**Kick-off: floor-to-ceiling support pole**

Many people who live at home need something firm to hold when they get up from a bed, chair or toilet. Landlords and families often refuse fixings in the building. We will make a support pole that stands between floor and ceiling and needs no screws.

**Use**
- Users weigh up to 120 kg and keep part of their weight on their feet.
- The pole must take a sideways pull of 400 N anywhere on its hand surface, at any ceiling height, without slipping or bending permanently.
- The hand surface covers at least 850 to 1,150 mm above the floor. It is 30 to 55 mm across and doesn't soak up water.
- It stands in bedrooms and in damp bathrooms.

**Room**
- Ceilings are flat, at any height from 2,150 to 3,000 mm.
- They are plasterboard under joists 38 mm wide, at 400 to 500 mm centres; older houses vary. The load must go into two joists, not into the board between them.
- The foot is at most 220 mm across and 10 mm high, so that feet and walking frames pass over it.

**Delivery and fitting**
- It goes by parcel and in a small car: no loose piece over 1,500 mm, and at most 10.5 kg complete.
- One person fits it and tightens it while standing on the floor, with nothing that isn't in the box and at most 120 N of hand force. It must not work loose by itself.

**Making**
- 20,000 a year.
- We are a steel tube and sheet-metal shop. We have no moulding or casting, so any moulded part must come from a catalogue.

---

## What the pole has to resist

I size for more than the brief asks: a 450 N pull and a 136 kg (1,335 N) user.

- **Slip.** With both ends taken as hinged, a pull at the bottom of the grip (740 mm up) under a 3,000 mm ceiling puts 450 × (1 − 740/3,000) = 339 N on the floor. A preload of 1,700 N then needs a friction coefficient of 0.20, which is modest for rubber.
- **Bending.** The worst pull is at the top of the grip: 450 × 1,325 × 1,675 / 3,000 = 333 N m.

## Decisions

**1. Three telescoping tubes above a fixed post.** Two tubes of 1,500 mm, the longest allowed, reach 3,000 mm with no overlap at all. I use a 1,320 mm lower tube, a 359 mm upper tube, a 722 mm extension and a 726 mm spigot under the ceiling brace.

**2. Pins for the coarse setting, a screw for the rest.** A screw alone would need 850 mm of travel, or 425 turns at 2 mm pitch. Pins alone can't press on the ceiling.
- The spigot has twelve holes at 55 mm pitch. The extension has two settings in the upper tube, 165 mm (three pitches) apart. Together they give every 55 mm from 2,120.5 to 2,890.5 mm.
- The jack's 170 mm stroke bridges the steps and reaches 3,060.5 mm.
- Each 8 mm pin carries the thrust in double shear: 1,700 / (2 × 50.3) = 17 MPa.
- The pins sit 171 and 107 mm below the tube rims. A tube that merely stands on its pin still overlaps by 167 or 103 mm.

**3. The jack at chest height.** At the floor the installer would kneel; at the ceiling they would need steps. Just above the grip, the nut stays about 1,335 mm up at every setting. The price is that the jack carries nearly the full bending moment.
- The stem is thick S355 tube, M30 × 2 with a 12 mm bore. 333 N m gives about 178 MPa at the 27.05 mm seat for the guide, its weakest section, and 168 MPa at the thread root (27.5 mm). The coarse 3.5 mm pitch would cut the root to 25.7 mm and raise that to 210 MPa.
- The lead angle is 1.3°, far below any likely friction angle, so the thread locks itself.
- A 220 mm guide on the stem's tip stays wholly inside the lower tube through the stroke. It has 0.5 mm of play and, when centred, keeps the thread 2 mm clear of the bore. It is a separate piece because nut and washer must pass over that end first.
- The nut meets the adapter at one end of the stroke, and the guide's rim meets the washer at the other.

**4. A wrench that is short on purpose.** With friction of 0.15, 1,700 N needs about 9.6 N m. That is 100 N from a hand centred 96 mm from the nut's axis. The brace yields only beyond 4 kN, more than twice that effort.

**5. An H-shaped brace, longer than the joist spacing.** A round head like the foot would fit between two joists and push on bare board. A brace with pads at a fixed 450 mm, laid square, would cover only 10 mm of each joist at 400 or 500 mm centres. I set the pad centres 519 mm apart and turn the brace 16 to 40° from square, until both pads cross a joist.
- The beam is 40 × 25 × 1.5 mm S355 tube. 850 N × 259.5 mm = 221 N m on 1,470 mm³ gives 150 MPa for the tube alone.
- A 5 mm plate, 100 × 40 mm, lies between spigot and beam. Without it, a 450 N pull at full height would make the beam's thin wall yield round the weld and leave about 1 mm of lasting bow. If the brace holds the pole's top rigid, the weld takes 450 × 1,325 × 1,675 × 4,325 / (2 × 3,000²) = 240 N m. Half the weld's ring then presses on the plate with 240 / 0.0267 = 9.0 kN, and the preload adds 0.85 kN. A 40 mm strip of the plate, merely resting on the beam's side walls, bends at 9,850 × 37 / 8 / 167 = 273 MPa.
- Two EPDM pads, 236 × 32 × 3 mm, press on the ceiling at 0.11 MPa on average.

**6. Tube walls between strength and mass.** All pole tubes are S355.
- With hinged ends, the weakest tube section is the extension's spare pin hole, 6 mm inside the upper tube's rim. At 2,890 mm height it sees 245 N m on about 1,200 mm³, or 205 MPa. If the brace holds the top rigid, it is the spigot's top pin hole, 111 mm below the brace plate: 240 − 0.279 × 111 = 209 N m on about 800 mm³ gives 261 MPa, and the preload adds 13 MPa.
- Walls of 3 mm on the lower tube and extension would add 1.8 kg and break the mass limit. They stay at 2 and 1.7 mm.
- Even if the whole pole were as slim as the spigot, it would buckle at π² × 210,000 × 20,260 / 3,000² = 4.7 kN, 2.7 times the preload.

**7. A low foot that the tube can't turn in.** A 2.5 mm steel disc, 190 mm across, lies on a 4 mm EPDM pad. Its rim curves down to 0.9 mm above the floor.
- A short stub locates the lower tube. A 6 mm rod across its top enters a notch in the tube, so the nut's friction can't spin the post.
- If the notch misses the rod, the tube stands more than 30 mm too high, which the installer can't overlook.

**8. A foam grip.** Closed-cell nitrile foam, 48 mm across and 585 mm long, doesn't soak up water. Its 37 mm bore is stretched over the 38 mm tube onto adhesive.

## Making 20,000 a year

- **Pole tubes:** sawn. Pin holes are drilled in jigs, so that they line up through both walls. The lower tube's notch is milled with a round top. Upper tube and extension are drawn to their bores, for 0.6 mm of play before coating.
- **Stem, guide, adapter:** turned. The guide's press fit is 0.03 to 0.07 mm tight, so both seats are kept free of zinc.
- **Disc and wrench:** pierced and blanked in compound dies. The disc's rim is then formed, which asks for one thickness and a generous radius.
- **Stub and rod:** sawn from mild steel.
- **Brace plate:** sawn from 40 × 5 mm S355 flat bar, and welded to the beam all round so that no plating fluid gets between them.
- **Beam and end bars:** sawn square and MIG welded in a jig. The beam's two 5 mm holes vent and drain it, and take optional screws.
- **Pads:** cut from adhesive-backed sheet on steel-rule dies.
- **Grip:** cut from extruded foam tube.
- **Finish:** zinc under white powder against damp. Stem, guide and wrench have zinc only; powder would clog the thread.
- **Bought:** DIN 936 nut, ISO 7092 washer, polyethylene end plugs, ISO 2341 clevis pins, R-clips, magnetic finder with a rubber plug for the lower tube (glue doesn't hold on polyethylene), tape.

## Assembly

In the factory:
1. Weld stub and rod into the disc, brace plate and end bars to the beam, spigot to the brace plate, stem into adapter, and adapter into upper tube.
2. Plate and coat.
3. Bond the pads, glue the finder to its plug, press in the end plugs and fit the grip.
4. Run nut and washer onto the stem, then press on the guide.

In the home:
1. Put the finder's plug into the top of the lower tube, find the screws in two neighbouring joists, mark the floor below them with the tape, and take the plug out.
2. Pin spigot and extension at the longest setting that is at least 15 mm shorter than the room, so that the pole can be tilted upright.
3. With the pole lying down, slide the stem into the lower tube, and seat that tube's notch on the rod.
4. Midway between these joists, tilt the pole upright with the brace's long side level, turn the brace until its pads cross both joists, hold the pole plumb and tighten the nut.

## Check against the brief

| Target | Verdict |
|---|---|
| Ceilings 2,150 to 3,000 mm | Met: the pole itself sets from 2,120.5 to 3,060.5 mm without a gap |
| 120 kg user | Met: (1,700 + 1,335) / 226 mm² = 13 MPa in the lower tube |
| 400 N, no lasting bend | Met by calculation, in the tubes and at the weld of spigot to beam: at 450 N and full height the brace plate bends at 273 MPa and the spigot's top pin hole reaches 274 MPa, both below the 355 MPa at which S355 yields |
| 400 N, no slip | To be tested, on wet floors too |
| Hand surface | Met: 740 to 1,325 mm up, about 49 mm across once stretched |
| Damp rooms | To be tested |
| Load into two joists | Missed. With the pole midway between joists and the brace turned, each pad crosses a joist, but at 400 mm centres only about a quarter of it lies under the wood; laid square, the pads can miss the joists. The end bars must swivel on the beam and keep the angle set before the pole is raised, so that each 32 mm pad lies along its 38 mm joist; the pivots have to be worked out and tested, and so has the aim, with only 3 mm to spare on each side. In older houses with joists more than 519 + 6 = 525 mm apart, even these bars can't lie wholly under both: the beam must grow to suit the widest spacing, which the brief has yet to name |
| Foot 220 × 10 mm | Met: 190 × 6.5 mm |
| Longest piece 1,500 mm | Met: 1,320 mm |
| 10.5 kg | To be checked with the changes still to be made: the model comes to about 9.4 kg with the wrench, and I allow 0.1 kg for finder and tape, which leaves 1.0 kg for them |
| One person, 120 N, from the floor | Effort about 100 N by calculation. Without a finder the installer couldn't tell where the joists are, so the box holds a magnetic one that fits on the lower tube: with the tube's lower end held 1,700 mm up, it reaches 1,700 + 1,320 = 3,020 mm. Fitting to be tested |
| Doesn't work loose | Thread locks itself, but the rubber pads creep and so shed preload: how much has to be worked out, and the spring described below sized to make up for it; endurance to be tested |
| 20,000 a year, no moulding | No moulding: met, as moulded plugs are catalogue parts. The yearly number isn't shown: the shop's times for welding, drilling and turning have to be worked out |

Weak spots that I accept:
- Play in the joints adds up to an estimated 4 mm each way at the grip.
- With the brace turned, its screw holes miss the joists.
- The brace with its welded spigot measures 559 × 254 × 759 mm and needs a bulky carton.

## The pole can still slip under a user's hand

- Nothing shows the preload. The installer shakes the pole to check it, and repeats this weekly.
- A hard pull bows the pole and so takes off some preload.

Either can make the user fall. A spring under the jack nut, with a mark at 1,700 N, must show the preload and hold most of it as the pole bows; its rate has to be worked out.

The model below lacks this spring, the swivelling end bars and the longer beam. All three hold up release. Any height they add comes off the lower tube. Finder, plug and tape aren't in the model yet either.

design.py (build123d, millimetres) builds the pieces and their assembly, and ends with product, the parts list, where each made piece names the folder of its shop programs. Its other words: bodies: what moves as one, the first standing still; joins: how the copies of a body hold; joints: a tree, each at 0 in the pose drawn; after: joints that move first; holds_by: the pair that keeps a setting, or hand, or load; flexible: thin and springy; stops: copies that meet at the end of a range; couples: gears, screws, belts and cables; order: each copy with the way it comes from, and how far; show: about six seconds of the product at work; stands: false if it is held, hung or bolted down; mounted: what a wall, door or bench holds; comes_out: pulls right out; bends: pressed aside as the other moves; carries: the load of its use; yearly: how many are made in a year; spec: the ratings, loads, sizes and flows of such a product; tolerances: datums, sizes and fits that matter, by piece.

FILE: design.py
"""Floor-to-ceiling support pole: a pinned telescope of three tubes over a short screw jack, for ceilings of 2135 to 3045 mm."""
import math

from build123d import *


# Base
BASE_D = 190
BASE_T = 2.5
BASE_FLAT_D = 174  # the rim curves down from here
BASE_RIM_R = 12  # inside radius
SCREW_D = 5  # in base and beam, for optional 4.5 mm wood screws
SCREW_CIRCLE = 130
SCREW_ANGLE = -45
FLOOR_PAD_D, FLOOR_PAD_T = 172, 4
FLOOR_PAD_BORE = 36  # clears the stub's weld and still lies under the tube's rim
STUB_D, STUB_WALL, STUB_L = 33, 2, 28  # short, so that a bowed pole doesn't prise the disc
STUB_RECESS = 1  # room for the weld under the disc
ROD_D, ROD_L = 6, 35  # lies across the stub's top: the tube goes on only with its notch over the rod
WELD_PLAY = 0.2  # round a piece that is slipped in and welded

# Lower tube and grip
POLE_D = 38
LOWER_L = 1320
LOWER_WALL = 2
NOTCH_W, NOTCH_L, NOTCH_FLARE = 7, 34, 2  # in the lower edge, at the back
GRIP_D, GRIP_L = 48, 585
GRIP_BORE = 37  # as extruded; it is stretched over the tube
GRIP_GAP = 1.5  # below the washer

# Screw jack
THREAD_D, PITCH = 30, 2  # ISO 261 M30 x 2, which locks itself
STEM_BORE = 12  # drains the upper tube
STEM_BEVEL = 4  # the groove of the weld in the adapter
STROKE = 170  # bridges the pin holes, and reaches the highest ceilings
GUIDE_D, GUIDE_BORE, GUIDE_L = 33.5, 26, 220  # bears in the lower tube and keeps the thread clear of it
SEAT_D, SEAT_L, SEAT_FIT = 27, 45, 0.05  # the guide is pressed on the stem's tip
NUT_AF, NUT_H = 46, 12  # DIN 936 M30 x 2
NUT_FACE_R, NUT_CORNER_R = 22.5, 26
NUT_CHAMFER = 30  # degrees
WASHER_D, WASHER_BORE, WASHER_T = 50, 31, 4  # ISO 7092 30; captive between nut and guide
ADAPTER_L, ADAPTER_SKIRT = 18, 6  # the skirt is flush with the upper tube
ADAPTER_PLAY = 0.4  # takes up the scatter of the tube's bore
LEAD_IN = 1  # chamfer on the ends of stem, guide, adapter and pins

# Wrench, so short that a firm hand sets the preload and can't bend the brace
WRENCH_REACH, WRENCH_W, WRENCH_T = 140, 26, 4  # from the nut's axis
WRENCH_HEAD, WRENCH_NECK, WRENCH_EYE = 42, 52, 8
WRENCH_R, WRENCH_BLEND = 3, 25
JAW_GAP, JAW_L, JAW_TIP = 46.4, 20, 9  # ISO 691 opening for 46 across flats
WRENCH_AT = (160, 60)

# Telescope: the extension slides in the upper tube, and the brace's spigot in the extension
UPPER_D, UPPER_L = 42, 359
SLIDE_WALL = 1.7  # upper tube and extension are drawn to their bores, for 0.6 of play before coating
SPIGOT_D, SPIGOT_WALL = 34, 1.5
EXTENSION_L = 722
EXTENSION_IN = 181  # at its upper setting
WELD_GAP = 4  # the extension ends below the spigot's weld, so that only the pin locates the brace
HOLE_D, HOLE_PITCH, HOLES = 8.5, 55, 12  # in the spigot
HOLE_END = 10  # both pins sit deep, so that a tube that merely stands on one still overlaps by over 100
LOW_STEPS = 3  # pitches that the extension is let down under low ceilings
PIN_D, PIN_L, PIN_HEAD_D, PIN_HEAD_H = 8, 50, 14, 3  # ISO 2341 B clevis pins, clips behind
PIN_HOLE_D, PIN_END = 2, 3.5
CLIP_WIRE, CLIP_L = 1.6, 36  # DIN 11024 R-clip

# Ceiling brace
BRACE_L, BRACE_W = 559, 254
BOX_W, BOX_H, BOX_R = 40, 25, 3
BOX_WALL = 1.5
PLATE_L, PLATE_T = 100, 5  # between spigot and beam, whose thin wall would yield round the weld
BEAM_HOLES = (-110, 205)  # through both walls, for screws into a joist; they also vent and drain the beam
PLUG_HEAD, PLUG_ROUND = 5, 2.8
PLUG_DEEP, PLUG_SKIN, PLUG_RIB_H, PLUG_RIB_T, PLUG_RIBS = 13, 1.6, 1.2, 0.9, 4
CEILING_PAD_L, CEILING_PAD_W, CEILING_PAD_T, CEILING_PAD_R = 236, 32, 3, 5

# Worked out from the sizes above
STEM_OUT = SEAT_L + STROKE + WASHER_T + NUT_H  # below the adapter
STEM_L = STEM_OUT + ADAPTER_L
THREAD_START = SEAT_L - LEAD_IN  # from the stem's tip; the guide seats on the thread's chamfer
THREAD_END = STEM_OUT + 2 * PITCH
THREAD_CHAMFER = (THREAD_D - SEAT_D) / 2
NUT_DROP = (NUT_CORNER_R - NUT_FACE_R) * math.tan(math.radians(NUT_CHAMFER))
ADAPTER_D = UPPER_D - 2 * SLIDE_WALL - ADAPTER_PLAY
ADAPTER_BORE = THREAD_D + WELD_PLAY
BASE_BORE = STUB_D + WELD_PLAY
SPIGOT_L = EXTENSION_L + WELD_GAP
SPIGOT_HOLES = [HOLE_END + k * HOLE_PITCH for k in range(HOLES)]
EXTENSION_HOLES = [SPIGOT_HOLES[k] for k in (0, LOW_STEPS, -1)]  # a pin finds the spigot's holes in line with these
UPPER_HOLE = UPPER_L - EXTENSION_IN + HOLE_END
EXTENSION_TRAVEL = LOW_STEPS * HOLE_PITCH
SPIGOT_TRAVEL = (HOLES - 1) * HOLE_PITCH
JAW_CORNER = JAW_GAP / 2 * math.tan(math.radians(30))
WRENCH_SIDE = [(JAW_CORNER, JAW_GAP / 2, WRENCH_R), (-JAW_L, JAW_GAP / 2, WRENCH_R), (-JAW_L, JAW_GAP / 2 + JAW_TIP, WRENCH_R),
               (JAW_L, WRENCH_HEAD, WRENCH_BLEND), (WRENCH_NECK, WRENCH_W / 2, WRENCH_BLEND), (WRENCH_REACH, WRENCH_W / 2, WRENCH_W / 2 - 1)]
WRENCH_OUTLINE = [(2 * JAW_CORNER, 0, WRENCH_R), *[(x, -y, r) for x, y, r in WRENCH_SIDE], *WRENCH_SIDE[::-1]]  # x, y, corner radius
WRENCH_EYE_AT = WRENCH_REACH - WRENCH_W / 2
BEAM_L = BRACE_L - 2 * BOX_W
BAR_L = BRACE_W - 2 * PLUG_HEAD
BAR_X = (BRACE_L - BOX_W) / 2

# Heights above the floor, with the jack wound in, the extension at its upper setting and the spigot right in
Z_STUB = FLOOR_PAD_T + STUB_RECESS
Z_ROD = Z_STUB + STUB_L + ROD_D / 2
Z_LOWER = FLOOR_PAD_T + BASE_T
Z_WASHER = Z_LOWER + LOWER_L
Z_NUT = Z_WASHER + WASHER_T
Z_ADAPTER = Z_NUT + NUT_H
Z_STEM = Z_ADAPTER - STEM_OUT
Z_UPPER = Z_ADAPTER + ADAPTER_SKIRT
Z_RIM = Z_UPPER + UPPER_L
Z_EXTENSION = Z_RIM - EXTENSION_IN
Z_HEIGHT_PIN = Z_UPPER + UPPER_HOLE
Z_TOP_PIN = Z_EXTENSION + EXTENSION_HOLES[-1]
Z_PLATE = Z_EXTENSION + SPIGOT_L
Z_BEAM = Z_PLATE + PLATE_T
HEIGHT = Z_BEAM + BOX_H + CEILING_PAD_T  # the pins set it from 2120.5 to 2890.5, and the jack adds its stroke

STANDING = (Align.CENTER, Align.CENTER, Align.MIN)
HANGING = (Align.CENTER, Align.CENTER, Align.MAX)


def tube(d, wall, length, hole_d=0, holes=()):
    """A round tube standing on z = 0, cross-drilled along y at the given heights."""
    with BuildPart() as piece:
        with BuildSketch():
            Circle(d / 2)
            Circle(d / 2 - wall, mode=Mode.SUBTRACT)
        extrude(amount=length)
        if holes:
            with Locations(*[Location((0, 0, z), (90, 0, 0)) for z in holes]):
                Hole(hole_d / 2)
    return piece.part


def box_tube(length):
    """The brace's rectangular tube, lying along x about the origin."""
    with BuildPart() as piece:
        with BuildSketch(Plane.YZ):
            RectangleRounded(BOX_W, BOX_H, BOX_R)
            RectangleRounded(BOX_W - 2 * BOX_WALL, BOX_H - 2 * BOX_WALL, BOX_R - BOX_WALL, mode=Mode.SUBTRACT)
        extrude(amount=length / 2, both=True)
    return piece.part


def make_floor_pad():
    with BuildPart() as pad:
        with BuildSketch():
            Circle(FLOOR_PAD_D / 2)
            Circle(FLOOR_PAD_BORE / 2, mode=Mode.SUBTRACT)
            with PolarLocations(SCREW_CIRCLE / 2, 2, SCREW_ANGLE):
                Circle(SCREW_D / 2, mode=Mode.SUBTRACT)
        extrude(amount=FLOOR_PAD_T)
    return pad.part


def dome(lift):
    """The solid under the base's skin, at lift above its underside."""
    with BuildPart() as form:
        with BuildSketch(Plane.XZ):
            with Locations((0, -BASE_RIM_R)):
                Rectangle(BASE_FLAT_D / 2, BASE_RIM_R + lift, align=Align.MIN)
            with Locations((BASE_FLAT_D / 2, -BASE_RIM_R)):
                Circle(BASE_RIM_R + lift)
            split(bisect_by=Plane.ZX.offset(-BASE_RIM_R))
        revolve(axis=Axis.Z)
    return form.part


def make_base_disc():
    with BuildPart() as disc:
        add(dome(BASE_T))
        add(dome(0), mode=Mode.SUBTRACT)
        Cylinder(BASE_D / 2, 2 * BASE_RIM_R, mode=Mode.INTERSECT)
        Hole(BASE_BORE / 2)
        with PolarLocations(SCREW_CIRCLE / 2, 2, SCREW_ANGLE):
            Hole(SCREW_D / 2)
    return disc.part


def make_base_stub():
    return tube(STUB_D, STUB_WALL, STUB_L)


def make_base_rod():
    with BuildPart() as rod:
        Cylinder(ROD_D / 2, ROD_L, align=STANDING)
    return rod.part


def make_lower_tube():
    with BuildPart() as lower:
        add(tube(POLE_D, LOWER_WALL, LOWER_L))
        with BuildSketch(Plane.XZ):
            SlotOverall(2 * NOTCH_L, NOTCH_W, rotation=90)
            RegularPolygon(NOTCH_W / 2 + NOTCH_FLARE, 4)
        extrude(amount=-POLE_D, mode=Mode.SUBTRACT)
    return lower.part


def make_grip():
    return tube(GRIP_D, (GRIP_D - GRIP_BORE) / 2, GRIP_L)


def make_thrust_washer():
    return tube(WASHER_D, (WASHER_D - WASHER_BORE) / 2, WASHER_T)


def make_jack_nut():
    with BuildPart() as nut:
        with BuildSketch():
            RegularPolygon(NUT_AF / 2, 6, major_radius=False)
        extrude(amount=NUT_H)
        with BuildSketch(Plane.XZ):
            Polygon((0, 0), (NUT_FACE_R, 0), (NUT_CORNER_R, NUT_DROP), (NUT_CORNER_R, NUT_H - NUT_DROP), (NUT_FACE_R, NUT_H), (0, NUT_H), align=None)
        revolve(axis=Axis.Z, mode=Mode.INTERSECT)
        Hole(THREAD_D / 2)
    return nut.part


def make_stem():
    seat_r, thread_r = (SEAT_D + SEAT_FIT) / 2, THREAD_D / 2
    with BuildPart() as stem:
        with BuildSketch(Plane.XZ):
            Polygon((0, 0), (seat_r, 0), (seat_r, THREAD_START + SEAT_FIT / 2), (thread_r, THREAD_START + THREAD_CHAMFER),
                    (thread_r, STEM_L), (0, STEM_L), align=None)
        revolve(axis=Axis.Z)
        chamfer(stem.edges().sort_by(Axis.Z)[0], LEAD_IN)
        chamfer(stem.edges().sort_by(Axis.Z)[-1], STEM_BEVEL)
        Hole(STEM_BORE / 2)
    return stem.part


def make_stem_guide():
    """Its upper rim, which stops the jack against the washer, lies on z = 0."""
    with BuildPart() as guide:
        Cylinder(GUIDE_D / 2, GUIDE_L, align=HANGING)
        chamfer(guide.edges().sort_by(Axis.Z)[0], LEAD_IN)
        Hole(GUIDE_BORE / 2)
        CounterSinkHole(SEAT_D / 2, SEAT_D / 2 + LEAD_IN, SEAT_L + LEAD_IN, 90)
    return guide.part


def make_stem_adapter():
    with BuildPart() as adapter:
        Cylinder(UPPER_D / 2, ADAPTER_SKIRT, align=STANDING)
        Cylinder(ADAPTER_D / 2, ADAPTER_L, align=STANDING)
        chamfer(adapter.edges().sort_by(Axis.Z)[-1], LEAD_IN)
        Hole(ADAPTER_BORE / 2)
    return adapter.part


def make_wrench():
    with BuildPart() as wrench:
        with BuildSketch() as outline:
            Polygon(*[(x, y) for x, y, _ in WRENCH_OUTLINE], align=None)
            for x, y, r in WRENCH_OUTLINE:
                fillet(outline.vertices().sort_by_distance((x, y, 0))[0], r)
            with Locations((WRENCH_EYE_AT, 0)):
                Circle(WRENCH_EYE / 2, mode=Mode.SUBTRACT)
        extrude(amount=WRENCH_T)
    return wrench.part


def make_upper_tube():
    return tube(UPPER_D, SLIDE_WALL, UPPER_L, HOLE_D, [UPPER_HOLE])


def make_extension_tube():
    return tube(POLE_D, SLIDE_WALL, EXTENSION_L, HOLE_D, EXTENSION_HOLES)


def make_spigot():
    return tube(SPIGOT_D, SPIGOT_WALL, SPIGOT_L, HOLE_D, SPIGOT_HOLES)


def make_beam():
    with BuildPart() as beam:
        add(box_tube(BEAM_L))
        with Locations(*[(x, 0, 0) for x in BEAM_HOLES]):
            Hole(SCREW_D / 2)
    return beam.part


def make_brace_plate():
    with BuildPart() as plate:
        Box(PLATE_L, BOX_W, PLATE_T, align=STANDING)
    return plate.part


def make_end_bar():
    return box_tube(BAR_L)


def make_ceiling_pad():
    with BuildPart() as pad:
        with BuildSketch():
            RectangleRounded(CEILING_PAD_W, CEILING_PAD_L, CEILING_PAD_R)
        extrude(amount=CEILING_PAD_T)
    return pad.part


def make_end_plug():
    """Ribbed plug for 40 x 25 tube; the tube's end lies on z = 0."""
    sleeve = BOX_WALL + PLUG_RIB_H
    rib_pitch = (PLUG_DEEP - PLUG_SKIN) / PLUG_RIBS
    with BuildPart() as plug:
        with BuildSketch():
            RectangleRounded(BOX_W, BOX_H, BOX_R)
        extrude(amount=PLUG_HEAD)
        fillet(plug.faces().sort_by(Axis.Z)[-1].edges(), PLUG_ROUND)
        with BuildSketch():
            Rectangle(BOX_W - 2 * sleeve, BOX_H - 2 * sleeve)
            Rectangle(BOX_W - 2 * (sleeve + PLUG_SKIN), BOX_H - 2 * (sleeve + PLUG_SKIN), mode=Mode.SUBTRACT)
        extrude(amount=-PLUG_DEEP)
        with BuildSketch(*[Plane.XY.offset(-rib_pitch * (k + 1)) for k in range(PLUG_RIBS)]):
            RectangleRounded(BOX_W - 2 * BOX_WALL, BOX_H - 2 * BOX_WALL, BOX_R - BOX_WALL)
            Rectangle(BOX_W - 2 * sleeve, BOX_H - 2 * sleeve, mode=Mode.SUBTRACT)
        extrude(amount=PLUG_RIB_T)
    return plug.part


def make_clevis_pin():
    with BuildPart() as pin:
        Cylinder(PIN_D / 2, PIN_L, align=HANGING)
        Cylinder(PIN_HEAD_D / 2, PIN_HEAD_H, align=STANDING)
        ends = pin.edges().filter_by(GeomType.CIRCLE).sort_by(Axis.Z)
        chamfer([ends[0], ends[-1]], LEAD_IN)
        with Locations(Location((0, 0, PIN_END - PIN_L), (90, 0, 0))):
            Hole(PIN_HOLE_D / 2)
    return pin.part


def make_r_clip():
    """The straight leg lies along x in the pin's cross hole; the bent leg hugs the pin."""
    grip = (PIN_D + CLIP_WIRE) / 2 + 0.05
    loop, bend, y = 2.4 * CLIP_WIRE, 2 * CLIP_WIRE, 3.2 * CLIP_WIRE
    x = math.sqrt((grip + bend) ** 2 - y ** 2)
    back = -x - math.sqrt((bend + loop) ** 2 - (y - loop) ** 2)
    f, g = loop / (loop + bend), grip / (grip + bend)
    tip = CLIP_L + back - loop - CLIP_WIRE / 2
    with BuildPart() as clip:
        with BuildLine() as wire:
            Line((tip, 0), (back, 0))
            eye = TangentArc((back, 0), (back + f * (-x - back), loop + f * (y - loop)), tangent=(-1, 0))
            waist = TangentArc(eye @ 1, (-g * x, g * y), tangent=eye % 1)
            seat = TangentArc(waist @ 1, (g * x, g * y), tangent=waist % 1)
            TangentArc(seat @ 1, (x + 0.77 * bend, y - 0.64 * bend), tangent=seat % 1)
        with BuildSketch(Plane((tip, 0, 0), z_dir=(-1, 0, 0))):
            Circle(CLIP_WIRE / 2)
        sweep(path=wire.line)
    return clip.part


if __name__ == "__main__":
    end_bar, ceiling_pad, end_plug = make_end_bar(), make_ceiling_pad(), make_end_plug()
    clevis_pin, r_clip = make_clevis_pin(), make_r_clip()
    z_brace = Z_BEAM + BOX_H / 2
    sides = (-1, 1)
    pins = [Location((0, -d / 2, z), (90, 0, 0)) for d, z in ((UPPER_D, Z_HEIGHT_PIN), (POLE_D, Z_TOP_PIN))]
    assembly = Compound(children=[
        Location((0, 0, 0)) * make_floor_pad(),  # Floor pad-1
        Location((0, 0, FLOOR_PAD_T)) * make_base_disc(),  # Base disc-1
        Location((0, 0, Z_STUB)) * make_base_stub(),  # Base stub-1
        Location((0, POLE_D / 2, Z_ROD), (90, 0, 0)) * make_base_rod(),  # Base rod-1
        Location((0, 0, Z_LOWER)) * make_lower_tube(),  # Lower tube-1
        Location((0, 0, Z_WASHER - GRIP_GAP - GRIP_L)) * make_grip(),  # Grip-1
        Location((0, 0, Z_WASHER)) * make_thrust_washer(),  # Thrust washer-1
        Location((0, 0, Z_NUT)) * make_jack_nut(),  # Jack nut-1
        Location((0, 0, Z_STEM)) * make_stem(),  # Stem-1
        Location((0, 0, Z_STEM + SEAT_L)) * make_stem_guide(),  # Stem guide-1
        Location((0, 0, Z_ADAPTER)) * make_stem_adapter(),  # Stem adapter-1
        Location((0, 0, Z_UPPER)) * make_upper_tube(),  # Upper tube-1
        Location((0, 0, Z_EXTENSION)) * make_extension_tube(),  # Extension tube-1
        Location((0, 0, Z_EXTENSION)) * make_spigot(),  # Spigot-1
        Location((0, 0, Z_PLATE)) * make_brace_plate(),  # Brace plate-1
        Location((0, 0, z_brace)) * make_beam(),  # Beam-1
        *[Location((s * BAR_X, 0, z_brace), (0, 0, 90)) * end_bar for s in sides],  # End bar
        *[Location((s * BAR_X, e * BAR_L / 2, z_brace), (-90 * e, 0, 0)) * end_plug for s in sides for e in sides],  # End plug
        *[Location((s * BAR_X, 0, Z_BEAM + BOX_H)) * ceiling_pad for s in sides],  # Ceiling pad
        *[place * clevis_pin for place in pins],  # Clevis pin
        *[place * Location((0, 0, PIN_END - PIN_L), (0, 0, -90)) * r_clip for place in pins],  # R-clip
        Location((*WRENCH_AT, 0), (0, 0, -90)) * make_wrench(),  # Wrench-1
    ])

WHITE = "#eeeaee paint"
MILD, STRONG = "mild steel S235", "structural steel S355"
UP, DOWN, FRONT, BACK = [0, 0, 1], [0, 0, -1], [0, -1, 0], [0, 1, 0]
Z_HAND = Z_WASHER - GRIP_L / 2
CLIP_OFF, PIN_OUT = 25, 55
PINS_OUT = {"height clip": CLIP_OFF, "height pin": PIN_OUT, "top clip": CLIP_OFF, "top pin": PIN_OUT}
PRELOAD, SIDE_PULL, USER = 1700, 450, 1335  # newtons; the preload takes about 100 N on the wrench; the user weighs up to 136 kg

product = {
    "name": "Floor-to-ceiling support pole",
    "yearly": 20000,

    "pieces": {
        "Floor pad": {"folder": "floor_pad", "material": "rubber EPDM", "finish": "light grey rubber"},
        "Base disc": {"folder": "base_disc", "material": STRONG, "finish": WHITE},
        "Base stub": {"folder": "base_stub", "material": MILD, "finish": WHITE},
        "Base rod": {"folder": "base_rod", "material": MILD, "finish": WHITE},
        "Lower tube": {"folder": "lower_tube", "material": STRONG, "finish": WHITE},
        "Grip": {"folder": "grip", "material": "foam", "finish": "#b6a6ac rubber"},  # closed-cell nitrile foam
        "Stem": {"folder": "stem", "material": STRONG, "finish": "zinc steel",
                 "threads": [{"male": True, "d": THREAD_D, "pitch": PITCH, "from": [0, 0, THREAD_START], "to": [0, 0, THREAD_END]}]},
        "Stem guide": {"folder": "stem_guide", "material": STRONG, "finish": "zinc steel"},
        "Stem adapter": {"folder": "stem_adapter", "material": STRONG, "finish": WHITE},
        "Upper tube": {"folder": "upper_tube", "material": STRONG, "finish": WHITE},
        "Extension tube": {"folder": "extension_tube", "material": STRONG, "finish": WHITE},
        "Spigot": {"folder": "spigot", "material": STRONG, "finish": WHITE},
        "Brace plate": {"folder": "brace_plate", "material": STRONG, "finish": WHITE},
        "Beam": {"folder": "beam", "material": STRONG, "finish": WHITE},
        "End bar": {"folder": "end_bar", "material": STRONG, "finish": WHITE},
        "Ceiling pad": {"folder": "ceiling_pad", "material": "rubber EPDM", "finish": "light grey rubber"},
        "Wrench": {"folder": "wrench", "material": STRONG, "finish": "zinc steel"},
        "Jack nut": {"bought": "hexagon thin nut DIN 936 M30 x 2, class 04, zinc-plated", "material": "steel", "finish": "zinc steel", "grams": 110,
                     "threads": [{"male": False, "d": THREAD_D, "pitch": PITCH, "from": [0, 0, 0], "to": [0, 0, NUT_H]}]},
        "Thrust washer": {"bought": "plain washer ISO 7092 30, 31 x 50 x 4, 200 HV, zinc-plated", "material": "steel", "finish": "zinc steel", "grams": 38},
        "End plug": {"bought": "tube end plug, ribbed, for tube 40 x 25 x 1-2", "material": "polyethylene", "finish": "#eeeaee plastic", "grams": 6},
        "Clevis pin": {"bought": "clevis pin ISO2341 B 8 x 50, 2 mm cross hole, zinc-plated", "material": "free-cutting steel", "finish": "zinc steel", "grams": 23},
        "R-clip": {"bought": "R-clip 1.6 mm, for 6 to 8 mm pin, DIN11024, zinc-plated", "material": "spring steel", "finish": "zinc steel", "grams": 1.3, "flexible": True},
    },
    "bodies": {
        "lower": ["Floor pad-1", "Base disc-1", "Base stub-1", "Base rod-1", "Lower tube-1", "Grip-1", "Thrust washer-1"],
        "nut": ["Jack nut-1"],
        "upper": ["Stem-1", "Stem guide-1", "Stem adapter-1", "Upper tube-1"],
        "extension": ["Extension tube-1"],
        "brace": ["Spigot-1", "Brace plate-1", "Beam-1", "End bar-1", "End bar-2", "Ceiling pad-1", "Ceiling pad-2",
                  "End plug-1", "End plug-2", "End plug-3", "End plug-4"],
        "height pin": ["Clevis pin-1"],
        "height clip": ["R-clip-1"],
        "top pin": ["Clevis pin-2"],
        "top clip": ["R-clip-2"],
    },

    "joins": [  # all welds are MIG, made in jigs before coating
        ["Base stub-1", "Base disc-1", "weld"],
        ["Base rod-1", "Base stub-1", "weld"],  # inside the stub's rim, clear of the lower tube
        ["Floor pad-1", "Base disc-1", "glue"],
        ["Lower tube-1", "Base disc-1", "rests"],  # over the stub, its notch astride the rod
        ["Grip-1", "Lower tube-1", "glue"],  # stretched on over wet grip adhesive
        ["Stem-1", "Stem adapter-1", "weld"],
        ["Stem adapter-1", "Upper tube-1", "weld"],
        ["Stem guide-1", "Stem-1", "press"],  # after coating, once nut and washer are on
        ["Spigot-1", "Brace plate-1", "weld"],
        ["Brace plate-1", "Beam-1", "weld"],  # all round
        *[[f"End bar-{n}", "Beam-1", "weld"] for n in (1, 2)],
        *[[f"Ceiling pad-{n}", f"End bar-{n}", "glue"] for n in (1, 2)],
        *[[f"End plug-{n}", f"End bar-{(n + 1) // 2}", "press"] for n in (1, 2, 3, 4)],  # ribs drawn as they lie in the tube
    ],
    "joints": [
        # weight and preload keep the nut on its washer; it can be lifted out together with the stem
        {"name": "nut", "type": "hinge", "on": "lower", "moves": "nut", "at": [0, 0, Z_NUT], "axis": DOWN,
         "holds_by": ["Jack nut-1", "Stem-1"]},  # the thread's lead angle is 1.3 degrees
        # the stem has no key: a hand, and then the ceiling pads, keep it from turning
        {"name": "jack", "type": "slide", "on": "lower", "moves": "upper", "at": [0, 0, Z_NUT], "axis": UP, "range": [0, STROKE]},
        {"name": "height clip", "type": "slide", "on": "upper", "moves": "height clip", "at": [0, PIN_L - PIN_END - UPPER_D / 2, Z_HEIGHT_PIN],
         "axis": UP, "range": [0, CLIP_OFF], "comes_out": True, "holds_by": ["R-clip-1", "Clevis pin-1"]},
        {"name": "height pin", "type": "slide", "on": "upper", "moves": "height pin", "at": [0, 0, Z_HEIGHT_PIN], "axis": FRONT,
         "range": [0, PIN_OUT], "comes_out": True, "after": {"height clip": CLIP_OFF}},
        # with their pins drawn, extension and brace can also turn in their tubes
        {"name": "extension", "type": "slide", "on": "upper", "moves": "extension", "at": [0, 0, Z_RIM], "axis": UP, "range": [-EXTENSION_TRAVEL, 0],
         "comes_out": True, "after": {"height clip": CLIP_OFF, "height pin": PIN_OUT}, "holds_by": ["Clevis pin-1", "Extension tube-1"]},
        {"name": "top clip", "type": "slide", "on": "extension", "moves": "top clip", "at": [0, PIN_L - PIN_END - POLE_D / 2, Z_TOP_PIN],
         "axis": UP, "range": [0, CLIP_OFF], "comes_out": True, "holds_by": ["R-clip-2", "Clevis pin-2"]},
        {"name": "top pin", "type": "slide", "on": "extension", "moves": "top pin", "at": [0, 0, Z_TOP_PIN], "axis": FRONT,
         "range": [0, PIN_OUT], "comes_out": True, "after": {"top clip": CLIP_OFF}},
        {"name": "brace", "type": "slide", "on": "extension", "moves": "brace", "at": [0, 0, Z_TOP_PIN], "axis": UP, "range": [0, SPIGOT_TRAVEL],
         "comes_out": True, "after": PINS_OUT, "holds_by": ["Clevis pin-2", "Spigot-1"]},
    ],
    "couples": [{"follows": "jack", "drive": "nut", "ratio": PITCH / 360, "between": ["Stem-1", "Jack nut-1"]}],
    "stops": [
        {"joint": "jack", "at": 0, "between": ["Stem adapter-1", "Jack nut-1"]},
        {"joint": "jack", "at": STROKE, "between": ["Stem guide-1", "Thrust washer-1"]},
        {"joint": "height pin", "at": 0, "between": ["Clevis pin-1", "Upper tube-1"]},
        {"joint": "top pin", "at": 0, "between": ["Clevis pin-2", "Extension tube-1"]},
    ],
    "bends": [["R-clip-1", "Clevis pin-1"], ["R-clip-2", "Clevis pin-2"]],
    "order": [
        {"put": ["Base disc-1"]},
        {"put": ["Base stub-1"], "from": UP, "travel": 20},
        {"put": ["Base rod-1"], "from": UP, "travel": 20},
        {"put": ["Floor pad-1"], "from": DOWN, "travel": 20},  # each weldment is coated before pads, plugs or nut go on
        {"group": "post", "steps": [
            {"put": ["Lower tube-1"]},
            {"put": ["Grip-1"], "from": UP, "travel": GRIP_L + 20}]},
        {"put": ["@post"], "from": UP, "travel": NOTCH_L + 20},
        {"group": "jack", "steps": [
            {"put": ["Stem-1"]},
            {"put": ["Stem adapter-1"], "from": UP, "travel": ADAPTER_L + 20},
            {"put": ["Upper tube-1"], "from": UP, "travel": ADAPTER_L + 20},
            {"put": ["Jack nut-1"], "from": DOWN, "travel": STEM_OUT + 20},
            {"put": ["Thrust washer-1"], "from": DOWN, "travel": STEM_OUT + 20},
            {"put": ["Stem guide-1"], "from": DOWN, "travel": SEAT_L + 20}]},
        {"put": ["@jack"], "from": UP, "travel": STROKE + GUIDE_L + 20},
        {"group": "head", "steps": [
            {"put": ["Beam-1"]},
            {"put": ["Brace plate-1"], "from": DOWN, "travel": 20},
            {"put": ["Spigot-1"], "from": DOWN, "travel": 20},
            {"put": ["End bar-1", "End bar-2"], "from": UP, "travel": BOX_H + 20},
            {"put": ["End plug-1", "End plug-3"], "from": FRONT, "travel": PLUG_DEEP + 20},
            {"put": ["End plug-2", "End plug-4"], "from": BACK, "travel": PLUG_DEEP + 20},
            {"put": ["Ceiling pad-1", "Ceiling pad-2"], "from": UP, "travel": 20},
            {"put": ["Extension tube-1"], "from": DOWN, "travel": EXTENSION_L + 20},
            {"put": ["Clevis pin-2"], "from": FRONT, "travel": PIN_OUT},
            {"put": ["R-clip-2"], "from": UP, "travel": CLIP_OFF}]},
        {"put": ["@head"], "from": UP, "travel": EXTENSION_IN + 20},
        {"put": ["Clevis pin-1"], "from": FRONT, "travel": PIN_OUT},
        {"put": ["R-clip-1"], "from": UP, "travel": CLIP_OFF},
        {"put": ["Wrench-1"], "from": UP, "travel": 20},
    ],
    "show": [
        {"move": {"height clip": CLIP_OFF, "top clip": CLIP_OFF}, "seconds": 0.4},
        {"move": {"height pin": PIN_OUT, "top pin": PIN_OUT}, "seconds": 0.4},
        {"move": {"extension": -EXTENSION_TRAVEL}, "seconds": 0.6},
        {"move": {"extension": 0, "brace": 8 * HOLE_PITCH}, "seconds": 1.5},
        {"move": {"height pin": 0, "top pin": 0}, "seconds": 0.4},
        {"move": {"height clip": 0, "top clip": 0}, "seconds": 0.4},
        {"move": {"nut": 12 * 360}, "seconds": 2.4, "steady": True},
    ],
    "tolerances": {  # the guide's press fit carries the pole's bending and stops the jack; both seats stay bare of zinc
        "Stem": {"features": [{"at": [(SEAT_D + SEAT_FIT) / 2, 0, SEAT_L / 2], "size": "js7"}]},
        "Stem guide": {"features": [{"at": [SEAT_D / 2, 0, -SEAT_L / 2], "size": "JS7"}]},
    },
    "stands": False,
    "mounted": ["Floor pad-1", "Ceiling pad-1", "Ceiling pad-2"],  # wedged between floor and ceiling and held by friction
    "carries": [{"on": ["Grip-1"], "newtons": SIDE_PULL, "way": FRONT}, {"on": ["Lower tube-1"], "newtons": USER}],
    "spec": {
        "size": [BRACE_L, BRACE_W, HEIGHT],
        "grams": 9250,
        "loads": [*[{"on": f"End bar-{n}", "newtons": PRELOAD / 2, "way": DOWN} for n in (1, 2)],
                  {"on": "Lower tube-1", "newtons": SIDE_PULL, "way": FRONT, "at": [0, 0, Z_HAND]}],
    },
}
